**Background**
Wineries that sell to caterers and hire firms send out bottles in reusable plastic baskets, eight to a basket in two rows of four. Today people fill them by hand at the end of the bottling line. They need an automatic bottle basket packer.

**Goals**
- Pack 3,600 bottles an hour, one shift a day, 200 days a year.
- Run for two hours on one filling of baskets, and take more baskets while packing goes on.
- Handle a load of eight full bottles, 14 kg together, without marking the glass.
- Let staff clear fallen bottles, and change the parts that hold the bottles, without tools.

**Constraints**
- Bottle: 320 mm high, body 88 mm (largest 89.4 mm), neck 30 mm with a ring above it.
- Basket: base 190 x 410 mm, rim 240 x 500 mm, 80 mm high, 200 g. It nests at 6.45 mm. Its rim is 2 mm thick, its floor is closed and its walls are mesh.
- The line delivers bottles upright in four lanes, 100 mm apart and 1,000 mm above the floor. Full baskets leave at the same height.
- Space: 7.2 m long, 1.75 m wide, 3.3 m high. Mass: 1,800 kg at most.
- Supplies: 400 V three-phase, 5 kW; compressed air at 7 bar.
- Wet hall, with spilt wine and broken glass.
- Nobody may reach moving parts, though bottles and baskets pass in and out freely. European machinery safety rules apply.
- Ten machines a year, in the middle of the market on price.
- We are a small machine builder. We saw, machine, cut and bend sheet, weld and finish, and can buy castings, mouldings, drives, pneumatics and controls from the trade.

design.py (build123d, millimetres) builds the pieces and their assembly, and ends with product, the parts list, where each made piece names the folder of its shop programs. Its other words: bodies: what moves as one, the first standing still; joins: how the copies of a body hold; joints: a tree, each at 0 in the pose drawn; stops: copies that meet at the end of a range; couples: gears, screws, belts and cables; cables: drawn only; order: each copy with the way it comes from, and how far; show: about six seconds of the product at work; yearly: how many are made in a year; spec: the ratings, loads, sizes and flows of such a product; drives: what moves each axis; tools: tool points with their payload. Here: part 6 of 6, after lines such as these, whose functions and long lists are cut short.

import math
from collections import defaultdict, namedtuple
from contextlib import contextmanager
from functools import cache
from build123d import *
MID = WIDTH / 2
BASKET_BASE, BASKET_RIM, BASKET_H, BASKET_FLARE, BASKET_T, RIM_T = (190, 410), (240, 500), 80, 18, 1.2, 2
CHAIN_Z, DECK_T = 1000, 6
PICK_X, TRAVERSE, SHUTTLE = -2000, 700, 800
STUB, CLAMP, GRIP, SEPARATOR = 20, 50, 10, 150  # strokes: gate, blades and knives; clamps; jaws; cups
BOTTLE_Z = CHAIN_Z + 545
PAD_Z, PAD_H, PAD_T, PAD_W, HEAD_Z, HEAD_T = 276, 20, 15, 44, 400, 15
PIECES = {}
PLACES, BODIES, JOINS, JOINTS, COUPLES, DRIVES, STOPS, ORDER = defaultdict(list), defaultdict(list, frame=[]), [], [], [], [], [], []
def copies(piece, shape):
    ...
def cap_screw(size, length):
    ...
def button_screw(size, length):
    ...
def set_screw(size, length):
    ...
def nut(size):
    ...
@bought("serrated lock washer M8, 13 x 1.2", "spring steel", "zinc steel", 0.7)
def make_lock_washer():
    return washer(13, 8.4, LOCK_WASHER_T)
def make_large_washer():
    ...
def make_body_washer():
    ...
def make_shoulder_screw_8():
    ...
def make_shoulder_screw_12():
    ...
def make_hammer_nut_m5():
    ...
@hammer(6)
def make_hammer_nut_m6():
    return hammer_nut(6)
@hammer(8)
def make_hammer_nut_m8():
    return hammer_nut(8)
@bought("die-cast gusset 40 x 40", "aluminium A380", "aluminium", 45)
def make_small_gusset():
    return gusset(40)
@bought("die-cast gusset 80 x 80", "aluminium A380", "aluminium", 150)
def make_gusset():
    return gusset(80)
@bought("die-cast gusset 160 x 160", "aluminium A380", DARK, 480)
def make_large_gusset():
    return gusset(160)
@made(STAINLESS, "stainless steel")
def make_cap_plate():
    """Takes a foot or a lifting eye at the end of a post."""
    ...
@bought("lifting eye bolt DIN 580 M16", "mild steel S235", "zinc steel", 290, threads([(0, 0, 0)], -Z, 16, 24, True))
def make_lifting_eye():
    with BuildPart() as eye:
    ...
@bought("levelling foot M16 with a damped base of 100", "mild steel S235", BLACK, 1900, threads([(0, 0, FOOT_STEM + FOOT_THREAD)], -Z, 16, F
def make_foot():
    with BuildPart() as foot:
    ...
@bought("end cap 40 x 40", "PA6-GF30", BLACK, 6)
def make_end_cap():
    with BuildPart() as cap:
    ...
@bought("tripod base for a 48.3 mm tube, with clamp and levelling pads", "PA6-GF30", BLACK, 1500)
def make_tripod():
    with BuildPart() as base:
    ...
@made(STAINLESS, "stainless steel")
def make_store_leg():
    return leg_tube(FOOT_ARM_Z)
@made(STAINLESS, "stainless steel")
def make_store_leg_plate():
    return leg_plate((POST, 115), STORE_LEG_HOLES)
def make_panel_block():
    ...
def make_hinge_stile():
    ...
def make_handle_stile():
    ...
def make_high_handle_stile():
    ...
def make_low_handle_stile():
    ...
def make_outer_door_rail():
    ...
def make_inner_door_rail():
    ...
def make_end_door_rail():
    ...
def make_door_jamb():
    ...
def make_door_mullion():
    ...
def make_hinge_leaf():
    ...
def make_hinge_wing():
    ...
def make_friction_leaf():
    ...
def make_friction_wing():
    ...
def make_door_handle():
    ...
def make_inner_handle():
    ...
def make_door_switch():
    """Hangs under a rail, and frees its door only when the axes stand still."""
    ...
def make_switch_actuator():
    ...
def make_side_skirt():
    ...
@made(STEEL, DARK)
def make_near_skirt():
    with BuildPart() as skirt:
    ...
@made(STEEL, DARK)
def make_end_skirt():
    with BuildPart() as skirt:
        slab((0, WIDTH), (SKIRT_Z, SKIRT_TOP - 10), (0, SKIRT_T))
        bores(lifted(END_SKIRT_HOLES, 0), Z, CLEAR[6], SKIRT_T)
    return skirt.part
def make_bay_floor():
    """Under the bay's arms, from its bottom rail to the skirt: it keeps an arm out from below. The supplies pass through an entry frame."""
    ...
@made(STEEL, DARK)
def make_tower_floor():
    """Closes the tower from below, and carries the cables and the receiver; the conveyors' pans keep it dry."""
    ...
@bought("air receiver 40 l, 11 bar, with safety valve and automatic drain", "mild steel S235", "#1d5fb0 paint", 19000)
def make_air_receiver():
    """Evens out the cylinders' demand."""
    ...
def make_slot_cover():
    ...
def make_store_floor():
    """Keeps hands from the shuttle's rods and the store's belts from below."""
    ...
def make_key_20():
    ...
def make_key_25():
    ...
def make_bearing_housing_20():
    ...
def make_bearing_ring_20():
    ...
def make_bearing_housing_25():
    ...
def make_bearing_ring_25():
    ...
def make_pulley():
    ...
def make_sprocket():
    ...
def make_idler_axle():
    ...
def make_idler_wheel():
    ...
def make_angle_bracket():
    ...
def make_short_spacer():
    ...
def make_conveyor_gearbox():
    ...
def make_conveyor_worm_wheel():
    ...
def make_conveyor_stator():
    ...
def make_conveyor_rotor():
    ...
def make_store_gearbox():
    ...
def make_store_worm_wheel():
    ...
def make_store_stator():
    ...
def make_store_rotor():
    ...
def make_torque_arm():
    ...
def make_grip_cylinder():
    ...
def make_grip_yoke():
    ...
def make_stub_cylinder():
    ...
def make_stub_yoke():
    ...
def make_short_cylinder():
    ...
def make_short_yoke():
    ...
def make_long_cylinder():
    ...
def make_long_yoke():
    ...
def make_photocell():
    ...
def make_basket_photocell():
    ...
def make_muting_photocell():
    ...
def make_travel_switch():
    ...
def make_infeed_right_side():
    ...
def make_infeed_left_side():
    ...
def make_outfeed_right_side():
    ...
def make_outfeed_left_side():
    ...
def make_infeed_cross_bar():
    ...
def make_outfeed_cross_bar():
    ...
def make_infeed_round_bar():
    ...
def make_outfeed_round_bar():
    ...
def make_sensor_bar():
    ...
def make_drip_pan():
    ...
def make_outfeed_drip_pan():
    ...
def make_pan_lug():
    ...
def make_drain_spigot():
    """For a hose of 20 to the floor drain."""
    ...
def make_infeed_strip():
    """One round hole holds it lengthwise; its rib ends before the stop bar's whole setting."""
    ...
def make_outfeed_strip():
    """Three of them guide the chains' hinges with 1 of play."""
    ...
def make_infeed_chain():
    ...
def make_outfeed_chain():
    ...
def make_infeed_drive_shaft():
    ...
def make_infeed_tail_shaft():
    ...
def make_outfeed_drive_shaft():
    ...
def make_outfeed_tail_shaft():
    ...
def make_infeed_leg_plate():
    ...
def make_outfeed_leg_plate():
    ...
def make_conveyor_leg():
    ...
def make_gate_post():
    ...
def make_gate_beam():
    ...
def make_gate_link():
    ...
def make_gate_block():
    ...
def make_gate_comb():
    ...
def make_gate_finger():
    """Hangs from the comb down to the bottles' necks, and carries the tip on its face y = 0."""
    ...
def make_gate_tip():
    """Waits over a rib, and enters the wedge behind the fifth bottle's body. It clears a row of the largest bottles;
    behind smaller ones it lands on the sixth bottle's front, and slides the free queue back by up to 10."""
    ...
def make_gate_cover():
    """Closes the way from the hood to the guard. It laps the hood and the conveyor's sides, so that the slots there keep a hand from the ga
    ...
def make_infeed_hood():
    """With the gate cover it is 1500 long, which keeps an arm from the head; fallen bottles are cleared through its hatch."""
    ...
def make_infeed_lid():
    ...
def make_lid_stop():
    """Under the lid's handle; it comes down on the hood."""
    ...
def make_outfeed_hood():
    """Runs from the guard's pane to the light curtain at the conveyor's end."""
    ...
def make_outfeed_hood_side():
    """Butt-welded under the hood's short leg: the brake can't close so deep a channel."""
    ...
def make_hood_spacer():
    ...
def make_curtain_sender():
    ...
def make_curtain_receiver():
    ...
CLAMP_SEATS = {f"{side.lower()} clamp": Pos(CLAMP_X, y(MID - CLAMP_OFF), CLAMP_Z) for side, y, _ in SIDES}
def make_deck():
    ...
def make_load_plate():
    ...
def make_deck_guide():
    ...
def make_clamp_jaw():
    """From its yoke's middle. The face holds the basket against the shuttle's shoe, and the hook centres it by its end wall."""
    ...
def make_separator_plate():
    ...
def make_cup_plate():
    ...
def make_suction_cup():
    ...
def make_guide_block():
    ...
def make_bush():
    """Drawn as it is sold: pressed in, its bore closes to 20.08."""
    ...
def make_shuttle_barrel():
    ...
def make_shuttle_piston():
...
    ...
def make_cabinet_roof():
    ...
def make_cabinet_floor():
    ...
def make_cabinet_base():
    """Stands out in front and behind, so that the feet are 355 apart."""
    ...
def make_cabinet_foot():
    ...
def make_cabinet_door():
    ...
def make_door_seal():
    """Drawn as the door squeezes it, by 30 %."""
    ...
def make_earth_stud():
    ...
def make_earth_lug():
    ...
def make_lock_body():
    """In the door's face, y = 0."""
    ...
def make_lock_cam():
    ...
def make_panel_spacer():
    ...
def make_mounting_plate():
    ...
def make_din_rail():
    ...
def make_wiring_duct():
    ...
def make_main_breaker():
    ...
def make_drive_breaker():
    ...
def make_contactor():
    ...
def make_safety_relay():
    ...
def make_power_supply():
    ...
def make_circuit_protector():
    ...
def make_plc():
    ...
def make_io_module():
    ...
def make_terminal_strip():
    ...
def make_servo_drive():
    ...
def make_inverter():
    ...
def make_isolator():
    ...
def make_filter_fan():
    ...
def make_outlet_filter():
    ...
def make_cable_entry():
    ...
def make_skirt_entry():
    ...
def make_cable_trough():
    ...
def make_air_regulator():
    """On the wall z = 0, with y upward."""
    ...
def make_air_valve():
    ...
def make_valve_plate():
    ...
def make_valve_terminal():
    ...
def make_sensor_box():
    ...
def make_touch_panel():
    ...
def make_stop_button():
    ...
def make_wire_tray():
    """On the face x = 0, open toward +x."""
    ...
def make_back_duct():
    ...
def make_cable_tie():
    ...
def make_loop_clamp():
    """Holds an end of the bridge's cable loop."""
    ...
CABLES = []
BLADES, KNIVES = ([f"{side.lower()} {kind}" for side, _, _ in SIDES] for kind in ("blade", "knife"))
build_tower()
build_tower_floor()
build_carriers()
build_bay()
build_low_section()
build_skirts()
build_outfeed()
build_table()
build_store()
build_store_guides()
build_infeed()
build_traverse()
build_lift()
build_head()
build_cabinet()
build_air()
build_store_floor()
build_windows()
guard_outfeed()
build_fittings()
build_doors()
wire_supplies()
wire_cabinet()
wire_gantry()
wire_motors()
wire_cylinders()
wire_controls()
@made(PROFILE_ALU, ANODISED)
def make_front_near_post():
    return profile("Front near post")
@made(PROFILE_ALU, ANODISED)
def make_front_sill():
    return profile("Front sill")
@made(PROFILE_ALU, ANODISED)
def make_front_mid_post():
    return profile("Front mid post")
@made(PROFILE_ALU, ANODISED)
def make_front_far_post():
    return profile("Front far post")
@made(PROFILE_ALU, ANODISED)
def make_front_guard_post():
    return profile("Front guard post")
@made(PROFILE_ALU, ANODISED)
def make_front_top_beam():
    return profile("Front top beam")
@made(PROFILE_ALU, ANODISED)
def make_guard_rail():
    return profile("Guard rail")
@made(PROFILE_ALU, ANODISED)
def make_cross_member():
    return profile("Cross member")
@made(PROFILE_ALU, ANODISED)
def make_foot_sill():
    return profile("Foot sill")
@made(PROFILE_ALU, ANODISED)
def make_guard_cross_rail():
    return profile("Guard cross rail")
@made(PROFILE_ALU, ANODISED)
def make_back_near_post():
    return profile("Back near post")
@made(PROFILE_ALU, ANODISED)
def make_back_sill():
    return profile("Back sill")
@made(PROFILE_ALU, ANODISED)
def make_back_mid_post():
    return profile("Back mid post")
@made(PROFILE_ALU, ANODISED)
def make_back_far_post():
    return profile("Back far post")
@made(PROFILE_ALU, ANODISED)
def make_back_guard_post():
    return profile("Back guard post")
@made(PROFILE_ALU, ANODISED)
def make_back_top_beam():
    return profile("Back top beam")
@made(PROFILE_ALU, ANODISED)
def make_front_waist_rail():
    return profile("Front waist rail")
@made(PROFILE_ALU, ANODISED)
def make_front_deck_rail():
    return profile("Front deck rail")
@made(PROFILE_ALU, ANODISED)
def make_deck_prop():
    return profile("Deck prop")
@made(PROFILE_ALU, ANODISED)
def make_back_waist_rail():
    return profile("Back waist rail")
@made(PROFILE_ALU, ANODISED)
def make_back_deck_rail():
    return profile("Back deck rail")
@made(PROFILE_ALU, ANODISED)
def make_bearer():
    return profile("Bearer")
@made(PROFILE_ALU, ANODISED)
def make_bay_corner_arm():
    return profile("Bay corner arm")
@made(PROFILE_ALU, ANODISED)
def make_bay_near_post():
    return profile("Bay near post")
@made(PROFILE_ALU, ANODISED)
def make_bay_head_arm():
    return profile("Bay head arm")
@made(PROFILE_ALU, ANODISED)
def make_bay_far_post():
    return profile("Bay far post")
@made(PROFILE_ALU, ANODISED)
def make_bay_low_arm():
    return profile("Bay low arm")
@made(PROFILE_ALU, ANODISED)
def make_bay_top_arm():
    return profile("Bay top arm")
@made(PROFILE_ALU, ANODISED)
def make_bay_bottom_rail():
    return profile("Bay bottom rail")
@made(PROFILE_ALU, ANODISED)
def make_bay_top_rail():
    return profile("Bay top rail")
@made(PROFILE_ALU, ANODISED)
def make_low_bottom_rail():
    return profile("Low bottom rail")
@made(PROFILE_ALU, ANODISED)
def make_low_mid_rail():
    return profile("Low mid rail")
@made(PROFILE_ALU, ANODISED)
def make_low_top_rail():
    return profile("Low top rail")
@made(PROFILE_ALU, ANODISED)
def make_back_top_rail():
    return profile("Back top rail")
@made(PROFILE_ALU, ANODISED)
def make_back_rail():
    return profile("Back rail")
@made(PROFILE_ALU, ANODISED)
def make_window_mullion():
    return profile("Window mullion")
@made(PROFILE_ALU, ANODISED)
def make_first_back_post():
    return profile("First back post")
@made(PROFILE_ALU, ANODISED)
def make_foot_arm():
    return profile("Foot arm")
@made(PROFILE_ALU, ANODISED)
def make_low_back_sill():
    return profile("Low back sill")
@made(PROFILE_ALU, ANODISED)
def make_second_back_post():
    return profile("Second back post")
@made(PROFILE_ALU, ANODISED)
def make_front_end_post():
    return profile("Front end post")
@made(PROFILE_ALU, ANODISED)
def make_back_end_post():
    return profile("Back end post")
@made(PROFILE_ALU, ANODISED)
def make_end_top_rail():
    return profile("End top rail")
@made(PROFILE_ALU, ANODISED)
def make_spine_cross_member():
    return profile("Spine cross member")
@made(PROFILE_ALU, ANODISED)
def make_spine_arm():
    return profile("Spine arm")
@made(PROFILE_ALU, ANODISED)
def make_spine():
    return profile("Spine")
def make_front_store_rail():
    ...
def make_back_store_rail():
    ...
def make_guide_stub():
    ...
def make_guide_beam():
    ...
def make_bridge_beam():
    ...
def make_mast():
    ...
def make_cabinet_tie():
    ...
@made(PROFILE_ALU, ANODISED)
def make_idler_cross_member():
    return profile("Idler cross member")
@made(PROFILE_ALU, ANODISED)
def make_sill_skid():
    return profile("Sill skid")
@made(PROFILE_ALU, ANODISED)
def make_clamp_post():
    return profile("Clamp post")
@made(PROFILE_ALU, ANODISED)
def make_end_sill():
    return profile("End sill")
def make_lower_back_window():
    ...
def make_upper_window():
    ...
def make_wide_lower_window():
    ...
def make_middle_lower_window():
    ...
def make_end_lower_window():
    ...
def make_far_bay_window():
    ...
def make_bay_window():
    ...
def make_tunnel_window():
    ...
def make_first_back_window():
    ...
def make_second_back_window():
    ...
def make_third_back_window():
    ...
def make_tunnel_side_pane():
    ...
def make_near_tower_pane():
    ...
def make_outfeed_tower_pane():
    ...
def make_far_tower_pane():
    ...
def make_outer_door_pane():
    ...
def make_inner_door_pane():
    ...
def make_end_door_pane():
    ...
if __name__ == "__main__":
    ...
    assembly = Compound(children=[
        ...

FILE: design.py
        *copies("Side skirt", make_side_skirt()),  # Side skirt
        *copies("Skirt entry", make_skirt_entry()),  # Skirt entry
        *copies("Bay floor", make_bay_floor()),  # Bay floor
        *copies("Outfeed right side", make_outfeed_right_side()),  # Outfeed right side
        *copies("Outfeed cross bar", make_outfeed_cross_bar()),  # Outfeed cross bar
        *copies("Outfeed round bar", make_outfeed_round_bar()),  # Outfeed round bar
        *copies("Outfeed drive shaft", make_outfeed_drive_shaft()),  # Outfeed drive shaft
        *copies("Key 25", make_key_25()),  # Key 25
        *copies("Sprocket", make_sprocket()),  # Sprocket
        *copies("Outfeed tail shaft", make_outfeed_tail_shaft()),  # Outfeed tail shaft
        *copies("Outfeed left side", make_outfeed_left_side()),  # Outfeed left side
        *copies("Bearing housing 25", make_bearing_housing_25()),  # Bearing housing 25
        *copies("Bearing ring 25", make_bearing_ring_25()),  # Bearing ring 25
        *copies("Outfeed strip", make_outfeed_strip()),  # Outfeed strip
        *copies("Shoulder screw 8", make_shoulder_screw_8()),  # Shoulder screw 8
        *copies("Outfeed chain", make_outfeed_chain()),  # Outfeed chain
        *copies("Conveyor leg", make_conveyor_leg()),  # Conveyor leg
        *copies("Outfeed leg plate", make_outfeed_leg_plate()),  # Outfeed leg plate
        *copies("Short spacer", make_short_spacer()),  # Short spacer
        *copies("Conveyor gearbox", make_conveyor_gearbox()),  # Conveyor gearbox
        *copies("Conveyor worm wheel", make_conveyor_worm_wheel()),  # Conveyor worm wheel
        *copies("Conveyor stator", make_conveyor_stator()),  # Conveyor stator
        *copies("Conveyor rotor", make_conveyor_rotor()),  # Conveyor rotor
        *copies("Torque arm", make_torque_arm()),  # Torque arm
        *copies("Outfeed drip pan", make_outfeed_drip_pan()),  # Outfeed drip pan
        *copies("Pan lug", make_pan_lug()),  # Pan lug
        *copies("Drain spigot", make_drain_spigot()),  # Drain spigot
        *copies("Hammer nut m5", make_hammer_nut_m5()),  # Hammer nut m5
        *copies("Photocell", make_photocell()),  # Photocell
        *copies("Basket photocell", make_basket_photocell()),  # Basket photocell
        *copies("Muting photocell", make_muting_photocell()),  # Muting photocell
        *copies("Separator plate", make_separator_plate()),  # Separator plate
        *copies("Long cylinder", make_long_cylinder()),  # Long cylinder
        *copies("Long yoke", make_long_yoke()),  # Long yoke
        *copies("Cup plate", make_cup_plate()),  # Cup plate
        *copies("Suction cup", make_suction_cup()),  # Suction cup
        *copies("Load plate", make_load_plate()),  # Load plate
        *copies("Deck", make_deck()),  # Deck
        *copies("Deck guide", make_deck_guide()),  # Deck guide
        *copies("Shoulder screw 12", make_shoulder_screw_12()),  # Shoulder screw 12
        *copies("Short cylinder", make_short_cylinder()),  # Short cylinder
        *copies("Short yoke", make_short_yoke()),  # Short yoke
        *copies("Clamp jaw", make_clamp_jaw()),  # Clamp jaw
        *copies("Guide block", make_guide_block()),  # Guide block
        *copies("Bush", make_bush()),  # Bush
        *copies("Shuttle barrel", make_shuttle_barrel()),  # Shuttle barrel
        *copies("Shuttle piston", make_shuttle_piston()),  # Shuttle piston
        *copies("Shuttle rod", make_shuttle_rod()),  # Shuttle rod
        *copies("Pusher plate", make_pusher_plate()),  # Pusher plate
        *copies("Pusher shoe", make_pusher_shoe()),  # Pusher shoe
        *copies("Store bearing plate", make_store_bearing_plate()),  # Store bearing plate
        *copies("Take up lug", make_take_up_lug()),  # Take up lug
        *copies("Angle bracket", make_angle_bracket()),  # Angle bracket
        *copies("Store shaft", make_store_shaft()),  # Store shaft
        *copies("Key 20", make_key_20()),  # Key 20
        *copies("Store gearbox", make_store_gearbox()),  # Store gearbox
        *copies("Store worm wheel", make_store_worm_wheel()),  # Store worm wheel
        *copies("Store stator", make_store_stator()),  # Store stator
        *copies("Store rotor", make_store_rotor()),  # Store rotor
        *copies("Pulley", make_pulley()),  # Pulley
        *copies("Bearing housing 20", make_bearing_housing_20()),  # Bearing housing 20
        *copies("Bearing ring 20", make_bearing_ring_20()),  # Bearing ring 20
        *copies("Rail spacer", make_rail_spacer()),  # Rail spacer
        *copies("Front store rail", make_front_store_rail()),  # Front store rail
        *copies("Slider strip", make_slider_strip()),  # Slider strip
        *copies("Hopper cheek", make_hopper_cheek()),  # Hopper cheek
        *copies("Hopper shelf", make_hopper_shelf()),  # Hopper shelf
        *copies("Stub cylinder", make_stub_cylinder()),  # Stub cylinder
        *copies("Stub yoke", make_stub_yoke()),  # Stub yoke
        *copies("Hopper blade", make_hopper_blade()),  # Hopper blade
        *copies("Idler axle", make_idler_axle()),  # Idler axle
        *copies("Idler wheel", make_idler_wheel()),  # Idler wheel
        *copies("Take up block", make_take_up_block()),  # Take up block
        *copies("Body washer", make_body_washer()),  # Body washer
        *copies("Store belt", make_store_belt()),  # Store belt
        *copies("Long spacer", make_long_spacer()),  # Long spacer
        *copies("Back store rail", make_back_store_rail()),  # Back store rail
        *copies("Hopper bar", make_hopper_bar()),  # Hopper bar
        *copies("Hopper rod", make_hopper_rod()),  # Hopper rod
        *copies("Low guide rod", make_low_guide_rod()),  # Low guide rod
        *copies("Rod holder", make_rod_holder()),  # Rod holder
        *copies("Guide stub", make_guide_stub()),  # Guide stub
        *copies("Stub plate", make_stub_plate()),  # Stub plate
        *copies("Guide spacer", make_guide_spacer()),  # Guide spacer
        *copies("Rear guide", make_rear_guide()),  # Rear guide
        *copies("Hopper guide", make_hopper_guide()),  # Hopper guide
        *copies("Guide beam", make_guide_beam()),  # Guide beam
        *copies("Far setting plate", make_far_setting_plate()),  # Far setting plate
        *copies("Pointer", make_pointer()),  # Pointer
        *copies("Near setting plate", make_near_setting_plate()),  # Near setting plate
        *copies("High guide rod", make_high_guide_rod()),  # High guide rod
        *copies("Slot cover", make_slot_cover()),  # Slot cover
        *copies("Setting scale", make_setting_scale()),  # Setting scale
        *copies("Infeed right side", make_infeed_right_side()),  # Infeed right side
        *copies("Infeed cross bar", make_infeed_cross_bar()),  # Infeed cross bar
        *copies("Infeed round bar", make_infeed_round_bar()),  # Infeed round bar
        *copies("Sensor bar", make_sensor_bar()),  # Sensor bar
        *copies("Infeed drive shaft", make_infeed_drive_shaft()),  # Infeed drive shaft
        *copies("Infeed tail shaft", make_infeed_tail_shaft()),  # Infeed tail shaft
        *copies("Infeed left side", make_infeed_left_side()),  # Infeed left side
        *copies("Infeed strip", make_infeed_strip()),  # Infeed strip
        *copies("Infeed chain", make_infeed_chain()),  # Infeed chain
        *copies("Infeed leg plate", make_infeed_leg_plate()),  # Infeed leg plate
        *copies("Drip pan", make_drip_pan()),  # Drip pan
        *copies("Gate post", make_gate_post()),  # Gate post
        *copies("Gate beam", make_gate_beam()),  # Gate beam
        *copies("Gate link", make_gate_link()),  # Gate link
        *copies("Gate rail", make_gate_rail()),  # Gate rail
        *copies("Carriage", make_carriage()),  # Carriage

        *copies("Gate block", make_gate_block()),  # Gate block
        *copies("Gate comb", make_gate_comb()),  # Gate comb
        *copies("Gate finger", make_gate_finger()),  # Gate finger
        *copies("Gate tip", make_gate_tip()),  # Gate tip
        *copies("Infeed hood", make_infeed_hood()),  # Infeed hood
        *copies("Door switch", make_door_switch()),  # Door switch
        *copies("Infeed lid", make_infeed_lid()),  # Infeed lid
        *copies("Lid stop", make_lid_stop()),  # Lid stop
        *copies("Door handle", make_door_handle()),  # Door handle
        *copies("Switch actuator", make_switch_actuator()),  # Switch actuator
        *copies("Friction leaf", make_friction_leaf()),  # Friction leaf
        *copies("Friction wing", make_friction_wing()),  # Friction wing
        *copies("Stop button", make_stop_button()),  # Stop button
        *copies("Panel spacer", make_panel_spacer()),  # Panel spacer
        *copies("Gate cover", make_gate_cover()),  # Gate cover
        *copies("Traverse rail", make_traverse_rail()),  # Traverse rail
        *copies("Stop block", make_stop_block()),  # Stop block
        *copies("Damper", make_damper()),  # Damper
        *copies("Idler block", make_idler_block()),  # Idler block
        *copies("Travel switch", make_travel_switch()),  # Travel switch
        *copies("Bridge beam", make_bridge_beam()),  # Bridge beam
        *copies("Bridge shim", make_bridge_shim()),  # Bridge shim
        *copies("Bridge end plate", make_bridge_end_plate()),  # Bridge end plate
        *copies("Traverse shaft", make_traverse_shaft()),  # Traverse shaft
        *copies("Coupling", make_coupling()),  # Coupling
        *copies("Input shaft", make_input_shaft()),  # Input shaft
        *copies("Motor plate", make_motor_plate()),  # Motor plate
        *copies("Planetary gearbox", make_planetary_gearbox()),  # Planetary gearbox
        *copies("Planet carrier", make_planet_carrier()),  # Planet carrier
        *copies("Servo stator", make_servo_stator()),  # Servo stator
        *copies("Servo rotor", make_servo_rotor()),  # Servo rotor
        *copies("Servo encoder", make_servo_encoder()),  # Servo encoder
        *copies("Servo brake", make_servo_brake()),  # Servo brake
        *copies("Belt block", make_belt_block()),  # Belt block
        *copies("Traverse belt", make_traverse_belt()),  # Traverse belt
        *copies("Belt clamp", make_belt_clamp()),  # Belt clamp
        *copies("Bridge plate", make_bridge_plate()),  # Bridge plate
        *copies("Mast", make_mast()),  # Mast
        *copies("Lift rail", make_lift_rail()),  # Lift rail
        *copies("Rack", make_rack()),  # Rack
        *copies("Mast foot", make_mast_foot()),  # Mast foot
        *copies("Pinion", make_pinion()),  # Pinion
        *copies("Head plate", make_head_plate()),  # Head plate
        *copies("Locating pin", make_locating_pin()),  # Locating pin
        *copies("Head valve", make_head_valve()),  # Head valve
        *copies("Grip cylinder", make_grip_cylinder()),  # Grip cylinder
        *copies("Grip yoke", make_grip_yoke()),  # Grip yoke
        *copies("Jaw bar", make_jaw_bar()),  # Jaw bar
        *copies("Neck pad", make_neck_pad()),  # Neck pad
        *copies("Jaw tie", make_jaw_tie()),  # Jaw tie
        *copies("Bottle", make_bottle()),  # Bottle
        *copies("Grip jaw", make_grip_jaw()),  # Grip jaw
        *copies("Star knob", make_star_knob()),  # Star knob
        *copies("Basket", make_basket()),  # Basket
        *copies("Cabinet tie", make_cabinet_tie()),  # Cabinet tie
        *copies("Cable trough", make_cable_trough()),  # Cable trough
        *copies("Cabinet body", make_cabinet_body()),  # Cabinet body
        *copies("Hinge backing", make_hinge_backing()),  # Hinge backing
        *copies("Cabinet floor", make_cabinet_floor()),  # Cabinet floor
        *copies("Cabinet roof", make_cabinet_roof()),  # Cabinet roof
        *copies("Cabinet lip", make_cabinet_lip()),  # Cabinet lip
        *copies("Earth stud", make_earth_stud()),  # Earth stud
        *copies("Cabinet base", make_cabinet_base()),  # Cabinet base
        *copies("Cabinet foot", make_cabinet_foot()),  # Cabinet foot
        *copies("Mounting plate", make_mounting_plate()),  # Mounting plate
        *copies("Din rail", make_din_rail()),  # Din rail
        *copies("Wiring duct", make_wiring_duct()),  # Wiring duct
        *copies("Main breaker", make_main_breaker()),  # Main breaker
        *copies("Drive breaker", make_drive_breaker()),  # Drive breaker
        *copies("Contactor", make_contactor()),  # Contactor
        *copies("Safety relay", make_safety_relay()),  # Safety relay
        *copies("Power supply", make_power_supply()),  # Power supply
        *copies("Circuit protector", make_circuit_protector()),  # Circuit protector
        *copies("Plc", make_plc()),  # Plc
        *copies("Io module", make_io_module()),  # Io module
        *copies("Terminal strip", make_terminal_strip()),  # Terminal strip
        *copies("Servo drive", make_servo_drive()),  # Servo drive
        *copies("Inverter", make_inverter()),  # Inverter
        *copies("Earth lug", make_earth_lug()),  # Earth lug
        *copies("Isolator", make_isolator()),  # Isolator
        *copies("Filter fan", make_filter_fan()),  # Filter fan
        *copies("Cable entry", make_cable_entry()),  # Cable entry
        *copies("Outlet filter", make_outlet_filter()),  # Outlet filter
        *copies("Door seal", make_door_seal()),  # Door seal
        *copies("Cabinet door", make_cabinet_door()),  # Cabinet door
        *copies("Lock body", make_lock_body()),  # Lock body
        *copies("Lock cam", make_lock_cam()),  # Lock cam
        *copies("Hinge leaf", make_hinge_leaf()),  # Hinge leaf
        *copies("Hinge wing", make_hinge_wing()),  # Hinge wing
        *copies("Air regulator", make_air_regulator()),  # Air regulator
        *copies("Air valve", make_air_valve()),  # Air valve
        *copies("Sensor box", make_sensor_box()),  # Sensor box
        *copies("Valve plate", make_valve_plate()),  # Valve plate
        *copies("Valve terminal", make_valve_terminal()),  # Valve terminal
        *copies("Store floor", make_store_floor()),  # Store floor
        *copies("Panel block", make_panel_block()),  # Panel block
        *copies("Upper window", make_upper_window()),  # Upper window
        *copies("Wide lower window", make_wide_lower_window()),  # Wide lower window
        *copies("Middle lower window", make_middle_lower_window()),  # Middle lower window
        *copies("End lower window", make_end_lower_window()),  # End lower window
        *copies("Far bay window", make_far_bay_window()),  # Far bay window
        *copies("Bay window", make_bay_window()),  # Bay window
        *copies("Tunnel window", make_tunnel_window()),  # Tunnel window
        *copies("First back window", make_first_back_window()),  # First back window
        *copies("Lower back window", make_lower_back_window()),  # Lower back window
        *copies("Second back window", make_second_back_window()),  # Second back window
        *copies("Third back window", make_third_back_window()),  # Third back window
        *copies("Tunnel side pane", make_tunnel_side_pane()),  # Tunnel side pane
        *copies("Large washer", make_large_washer()),  # Large washer
        *copies("Near tower pane", make_near_tower_pane()),  # Near tower pane
        *copies("Outfeed tower pane", make_outfeed_tower_pane()),  # Outfeed tower pane
        *copies("Far tower pane", make_far_tower_pane()),  # Far tower pane
        *copies("Outfeed hood", make_outfeed_hood()),  # Outfeed hood
        *copies("Outfeed hood side", make_outfeed_hood_side()),  # Outfeed hood side
        *copies("Curtain sender", make_curtain_sender()),  # Curtain sender
        *copies("Curtain receiver", make_curtain_receiver()),  # Curtain receiver
        *copies("Hood spacer", make_hood_spacer()),  # Hood spacer
        *copies("Touch panel", make_touch_panel()),  # Touch panel
        *copies("Wire tray", make_wire_tray()),  # Wire tray
        *copies("Cable tie", make_cable_tie()),  # Cable tie
        *copies("Loop clamp", make_loop_clamp()),  # Loop clamp
        *copies("Back duct", make_back_duct()),  # Back duct
        *copies("Door jamb", make_door_jamb()),  # Door jamb
        *copies("Outer door rail", make_outer_door_rail()),  # Outer door rail
        *copies("Hinge stile", make_hinge_stile()),  # Hinge stile
        *copies("Handle stile", make_handle_stile()),  # Handle stile
        *copies("Outer door pane", make_outer_door_pane()),  # Outer door pane
        *copies("Inner handle", make_inner_handle()),  # Inner handle
        *copies("Door mullion", make_door_mullion()),  # Door mullion
        *copies("Inner door rail", make_inner_door_rail()),  # Inner door rail
        *copies("High handle stile", make_high_handle_stile()),  # High handle stile
        *copies("Inner door pane", make_inner_door_pane()),  # Inner door pane
        *copies("Low handle stile", make_low_handle_stile()),  # Low handle stile
        *copies("End door rail", make_end_door_rail()),  # End door rail
        *copies("End door pane", make_end_door_pane()),  # End door pane
        *copies("Button screw M3x6", button_screw(3, 6)),  # Button screw M3x6
        *copies("Button screw M4x10", button_screw(4, 10)),  # Button screw M4x10
        *copies("Button screw M4x12", button_screw(4, 12)),  # Button screw M4x12
        *copies("Button screw M4x16", button_screw(4, 16)),  # Button screw M4x16
        *copies("Button screw M4x20", button_screw(4, 20)),  # Button screw M4x20
        *copies("Button screw M5x8", button_screw(5, 8)),  # Button screw M5x8
        *copies("Button screw M5x10", button_screw(5, 10)),  # Button screw M5x10
        *copies("Button screw M5x12", button_screw(5, 12)),  # Button screw M5x12
        *copies("Button screw M5x20", button_screw(5, 20)),  # Button screw M5x20
        *copies("Button screw M5x35", button_screw(5, 35)),  # Button screw M5x35
        *copies("Button screw M6x8", button_screw(6, 8)),  # Button screw M6x8
        *copies("Button screw M6x12", button_screw(6, 12)),  # Button screw M6x12
        *copies("Button screw M6x16", button_screw(6, 16)),  # Button screw M6x16
        *copies("Button screw M6x20", button_screw(6, 20)),  # Button screw M6x20
        *copies("Button screw M6x30", button_screw(6, 30)),  # Button screw M6x30
        *copies("Button screw M6x65", button_screw(6, 65)),  # Button screw M6x65
        *copies("Button screw M8x20", button_screw(8, 20)),  # Button screw M8x20
        *copies("Button screw M8x30", button_screw(8, 30)),  # Button screw M8x30
        *copies("Cap screw M4x16", cap_screw(4, 16)),  # Cap screw M4x16
        *copies("Cap screw M4x20", cap_screw(4, 20)),  # Cap screw M4x20
        *copies("Cap screw M5x8", cap_screw(5, 8)),  # Cap screw M5x8
        *copies("Cap screw M5x12", cap_screw(5, 12)),  # Cap screw M5x12
        *copies("Cap screw M5x16", cap_screw(5, 16)),  # Cap screw M5x16
        *copies("Cap screw M5x20", cap_screw(5, 20)),  # Cap screw M5x20
        *copies("Cap screw M5x25", cap_screw(5, 25)),  # Cap screw M5x25
        *copies("Cap screw M5x30", cap_screw(5, 30)),  # Cap screw M5x30
        *copies("Cap screw M5x35", cap_screw(5, 35)),  # Cap screw M5x35
        *copies("Cap screw M5x40", cap_screw(5, 40)),  # Cap screw M5x40
        *copies("Cap screw M5x45", cap_screw(5, 45)),  # Cap screw M5x45
        *copies("Cap screw M6x12", cap_screw(6, 12)),  # Cap screw M6x12
        *copies("Cap screw M6x16", cap_screw(6, 16)),  # Cap screw M6x16
        *copies("Cap screw M6x20", cap_screw(6, 20)),  # Cap screw M6x20
        *copies("Cap screw M6x25", cap_screw(6, 25)),  # Cap screw M6x25
        *copies("Cap screw M6x30", cap_screw(6, 30)),  # Cap screw M6x30
        *copies("Cap screw M6x55", cap_screw(6, 55)),  # Cap screw M6x55
        *copies("Cap screw M6x60", cap_screw(6, 60)),  # Cap screw M6x60
        *copies("Cap screw M6x90", cap_screw(6, 90)),  # Cap screw M6x90
        *copies("Cap screw M6x120", cap_screw(6, 120)),  # Cap screw M6x120
        *copies("Cap screw M8x12", cap_screw(8, 12)),  # Cap screw M8x12
        *copies("Cap screw M8x16", cap_screw(8, 16)),  # Cap screw M8x16
        *copies("Cap screw M8x20", cap_screw(8, 20)),  # Cap screw M8x20
        *copies("Cap screw M8x25", cap_screw(8, 25)),  # Cap screw M8x25
        *copies("Cap screw M8x30", cap_screw(8, 30)),  # Cap screw M8x30
        *copies("Cap screw M8x35", cap_screw(8, 35)),  # Cap screw M8x35
        *copies("Cap screw M8x40", cap_screw(8, 40)),  # Cap screw M8x40
        *copies("Cap screw M8x50", cap_screw(8, 50)),  # Cap screw M8x50
        *copies("Cap screw M8x55", cap_screw(8, 55)),  # Cap screw M8x55
        *copies("Cap screw M8x60", cap_screw(8, 60)),  # Cap screw M8x60
        *copies("Cap screw M8x70", cap_screw(8, 70)),  # Cap screw M8x70
        *copies("Cap screw M8x80", cap_screw(8, 80)),  # Cap screw M8x80
        *copies("Cap screw M8x90", cap_screw(8, 90)),  # Cap screw M8x90
        *copies("Cap screw M8x110", cap_screw(8, 110)),  # Cap screw M8x110
        *copies("Cap screw M8x120", cap_screw(8, 120)),  # Cap screw M8x120
        *copies("Nut M4", nut(4)),  # Nut M4
        *copies("Nut M5", nut(5)),  # Nut M5
        *copies("Nut M6", nut(6)),  # Nut M6
        *copies("Nut M8", nut(8)),  # Nut M8
        *copies("Nut M12", nut(12)),  # Nut M12
        *copies("Nut M16", nut(16)),  # Nut M16
        *copies("Set screw M5x6", set_screw(5, 6)),  # Set screw M5x6
        *copies("Set screw M5x8", set_screw(5, 8)),  # Set screw M5x8
        *copies("Set screw M6x10", set_screw(6, 10)),  # Set screw M6x10
        *copies("Set screw M6x12", set_screw(6, 12)),  # Set screw M6x12
    ])

JAWS, CLAMPS = list(GRIP_SEATS), list(CLAMP_SEATS)
product = {
    "name": "MPA 8 bottle basket packer",
    "yearly": 10,
    "pieces": {name: entry for name, entry in PIECES.items() if name in PLACES},
    "bodies": BODIES,
    # Screws on the gantry, the cylinders and the gearmotors are set with thread locker; the ring lugs' toothed washers bite through the anodising.
    "joins": JOINS,
    "joints": JOINTS,
    "couples": COUPLES,
    "stops": STOPS,
    "drives": DRIVES,
    "tools": [{"on": "Head plate-1", "at": [PICK_X, MID, BOTTLE_Z + PAD_Z], "payload_kg": 14}],
    # Rails:
    #   400 V three-phase, 5 kW, 9 A: black mains cable 5 x 2.5 > terminals > isolator > C16 breaker > two contactors in series > two C6 breakers.
    #   24 V, 10 A: power supply behind the C16 breaker > circuit protector, 2 A a channel: PLC, safety relay with locks and curtain, each servo drive with its brake,
    #     and over the terminals valves, sensors, touch panel and fan; 6 A in all.
    #   Air, 7 bar: grey hose > shut-off valve > filter-regulator > head valve, and receiver > valve terminal with its dump valve.
    # Fieldbus: PLC > servo drives 1 and 2 > inverters 1 to 3, and PLC > terminals > valve terminal, sensor boxes and touch panel.
    # Traverse servo, 2 A rated and 6 A peak, and its brake: servo drive 1 and its brake output; black cable 4 x 1.5 + 2 x 0.75 and black encoder cable up the far post.
    # Lift servo and its brake: servo drive 2 and its brake output; orange cable 4 x 1.5 + 2 x 0.75 and green encoder cable, through the bridge's loop.
    # Infeed, outfeed and store motors, 1.1 A at most: inverters 1 to 3; a cable 4 x 1.5 each.
    # Head valve and the jaws' reed switches: PLC module; grey cable through the loops of bridge and mast.
    # Gate, clamps, blades, knives, separator, shuttle and vacuum: valve terminal, on the grey supply and fieldbus cable; each cylinder's reed switches return to it.
    # Stack: inputs of the valve terminal.
    # Outfeed full, both travel switches: three sensor boxes. The head picks only when all eight see a bottle.
    # Three stop buttons and the light curtain: two channels each of the safety relay. It orders a quick stop (1 m/s in 0.1 s) and vents the terminal; after 0.2 s it takes
    #   the torque off all five drives, which sets both brakes, and drops both contactors. The jaws stay shut, and blades or knives keep the stack.
    #   The curtain needs 2000 mm/s x 0.25 s = 500 and has 685. It is muted only while a full basket fills the hood, with the head over the infeed and clamps and shuttle back:
    # Six guard-locking switches: the relay frees the tower's doors and the infeed's lid only after that stop. The store's door, 1490 from the shuttle's rods,
    #   stops inverter 3 alone: the packer runs on while a stack is set in, and the belts move on one flight when the door is shut.
    # Touch panel: grey cable along the back. Filter fan: from the terminals. Earth: terminals to mounting plate, cabinet, door and frame, and a core to each motor.
    "cables": CABLES,
    "order": ORDER,

    "show": [
        {"move": {"gate": STUB, "infeed": 120, "outfeed": 200, "separator": SEPARATOR, **dict.fromkeys(KNIVES, STUB)}, "seconds": 1},
        {"move": {"traverse": TRAVERSE, "infeed": 280, "outfeed": 400, "separator": 0}, "seconds": 1.2},
        {"move": {"shuttle": SHUTTLE, "gate": 0, **dict.fromkeys(BLADES, STUB)}, "seconds": 1.5},
        {"move": {**dict.fromkeys(CLAMPS, CLAMP), **dict.fromkeys(KNIVES, 0)}, "seconds": 0.4},
        {"move": {"lift": CHAIN_Z + BASKET_T - BOTTLE_Z, "store": 60}, "seconds": 1.1},
        {"move": dict.fromkeys(JAWS, GRIP), "seconds": 0.3},
        {"move": {"shuttle": 0, **dict.fromkeys(CLAMPS, 0)}, "seconds": 1.4},
    ],
    "spec": {"size": [6434, 1565, None], "grams": 1600000, "volts": 400, "watts": 5000},
}
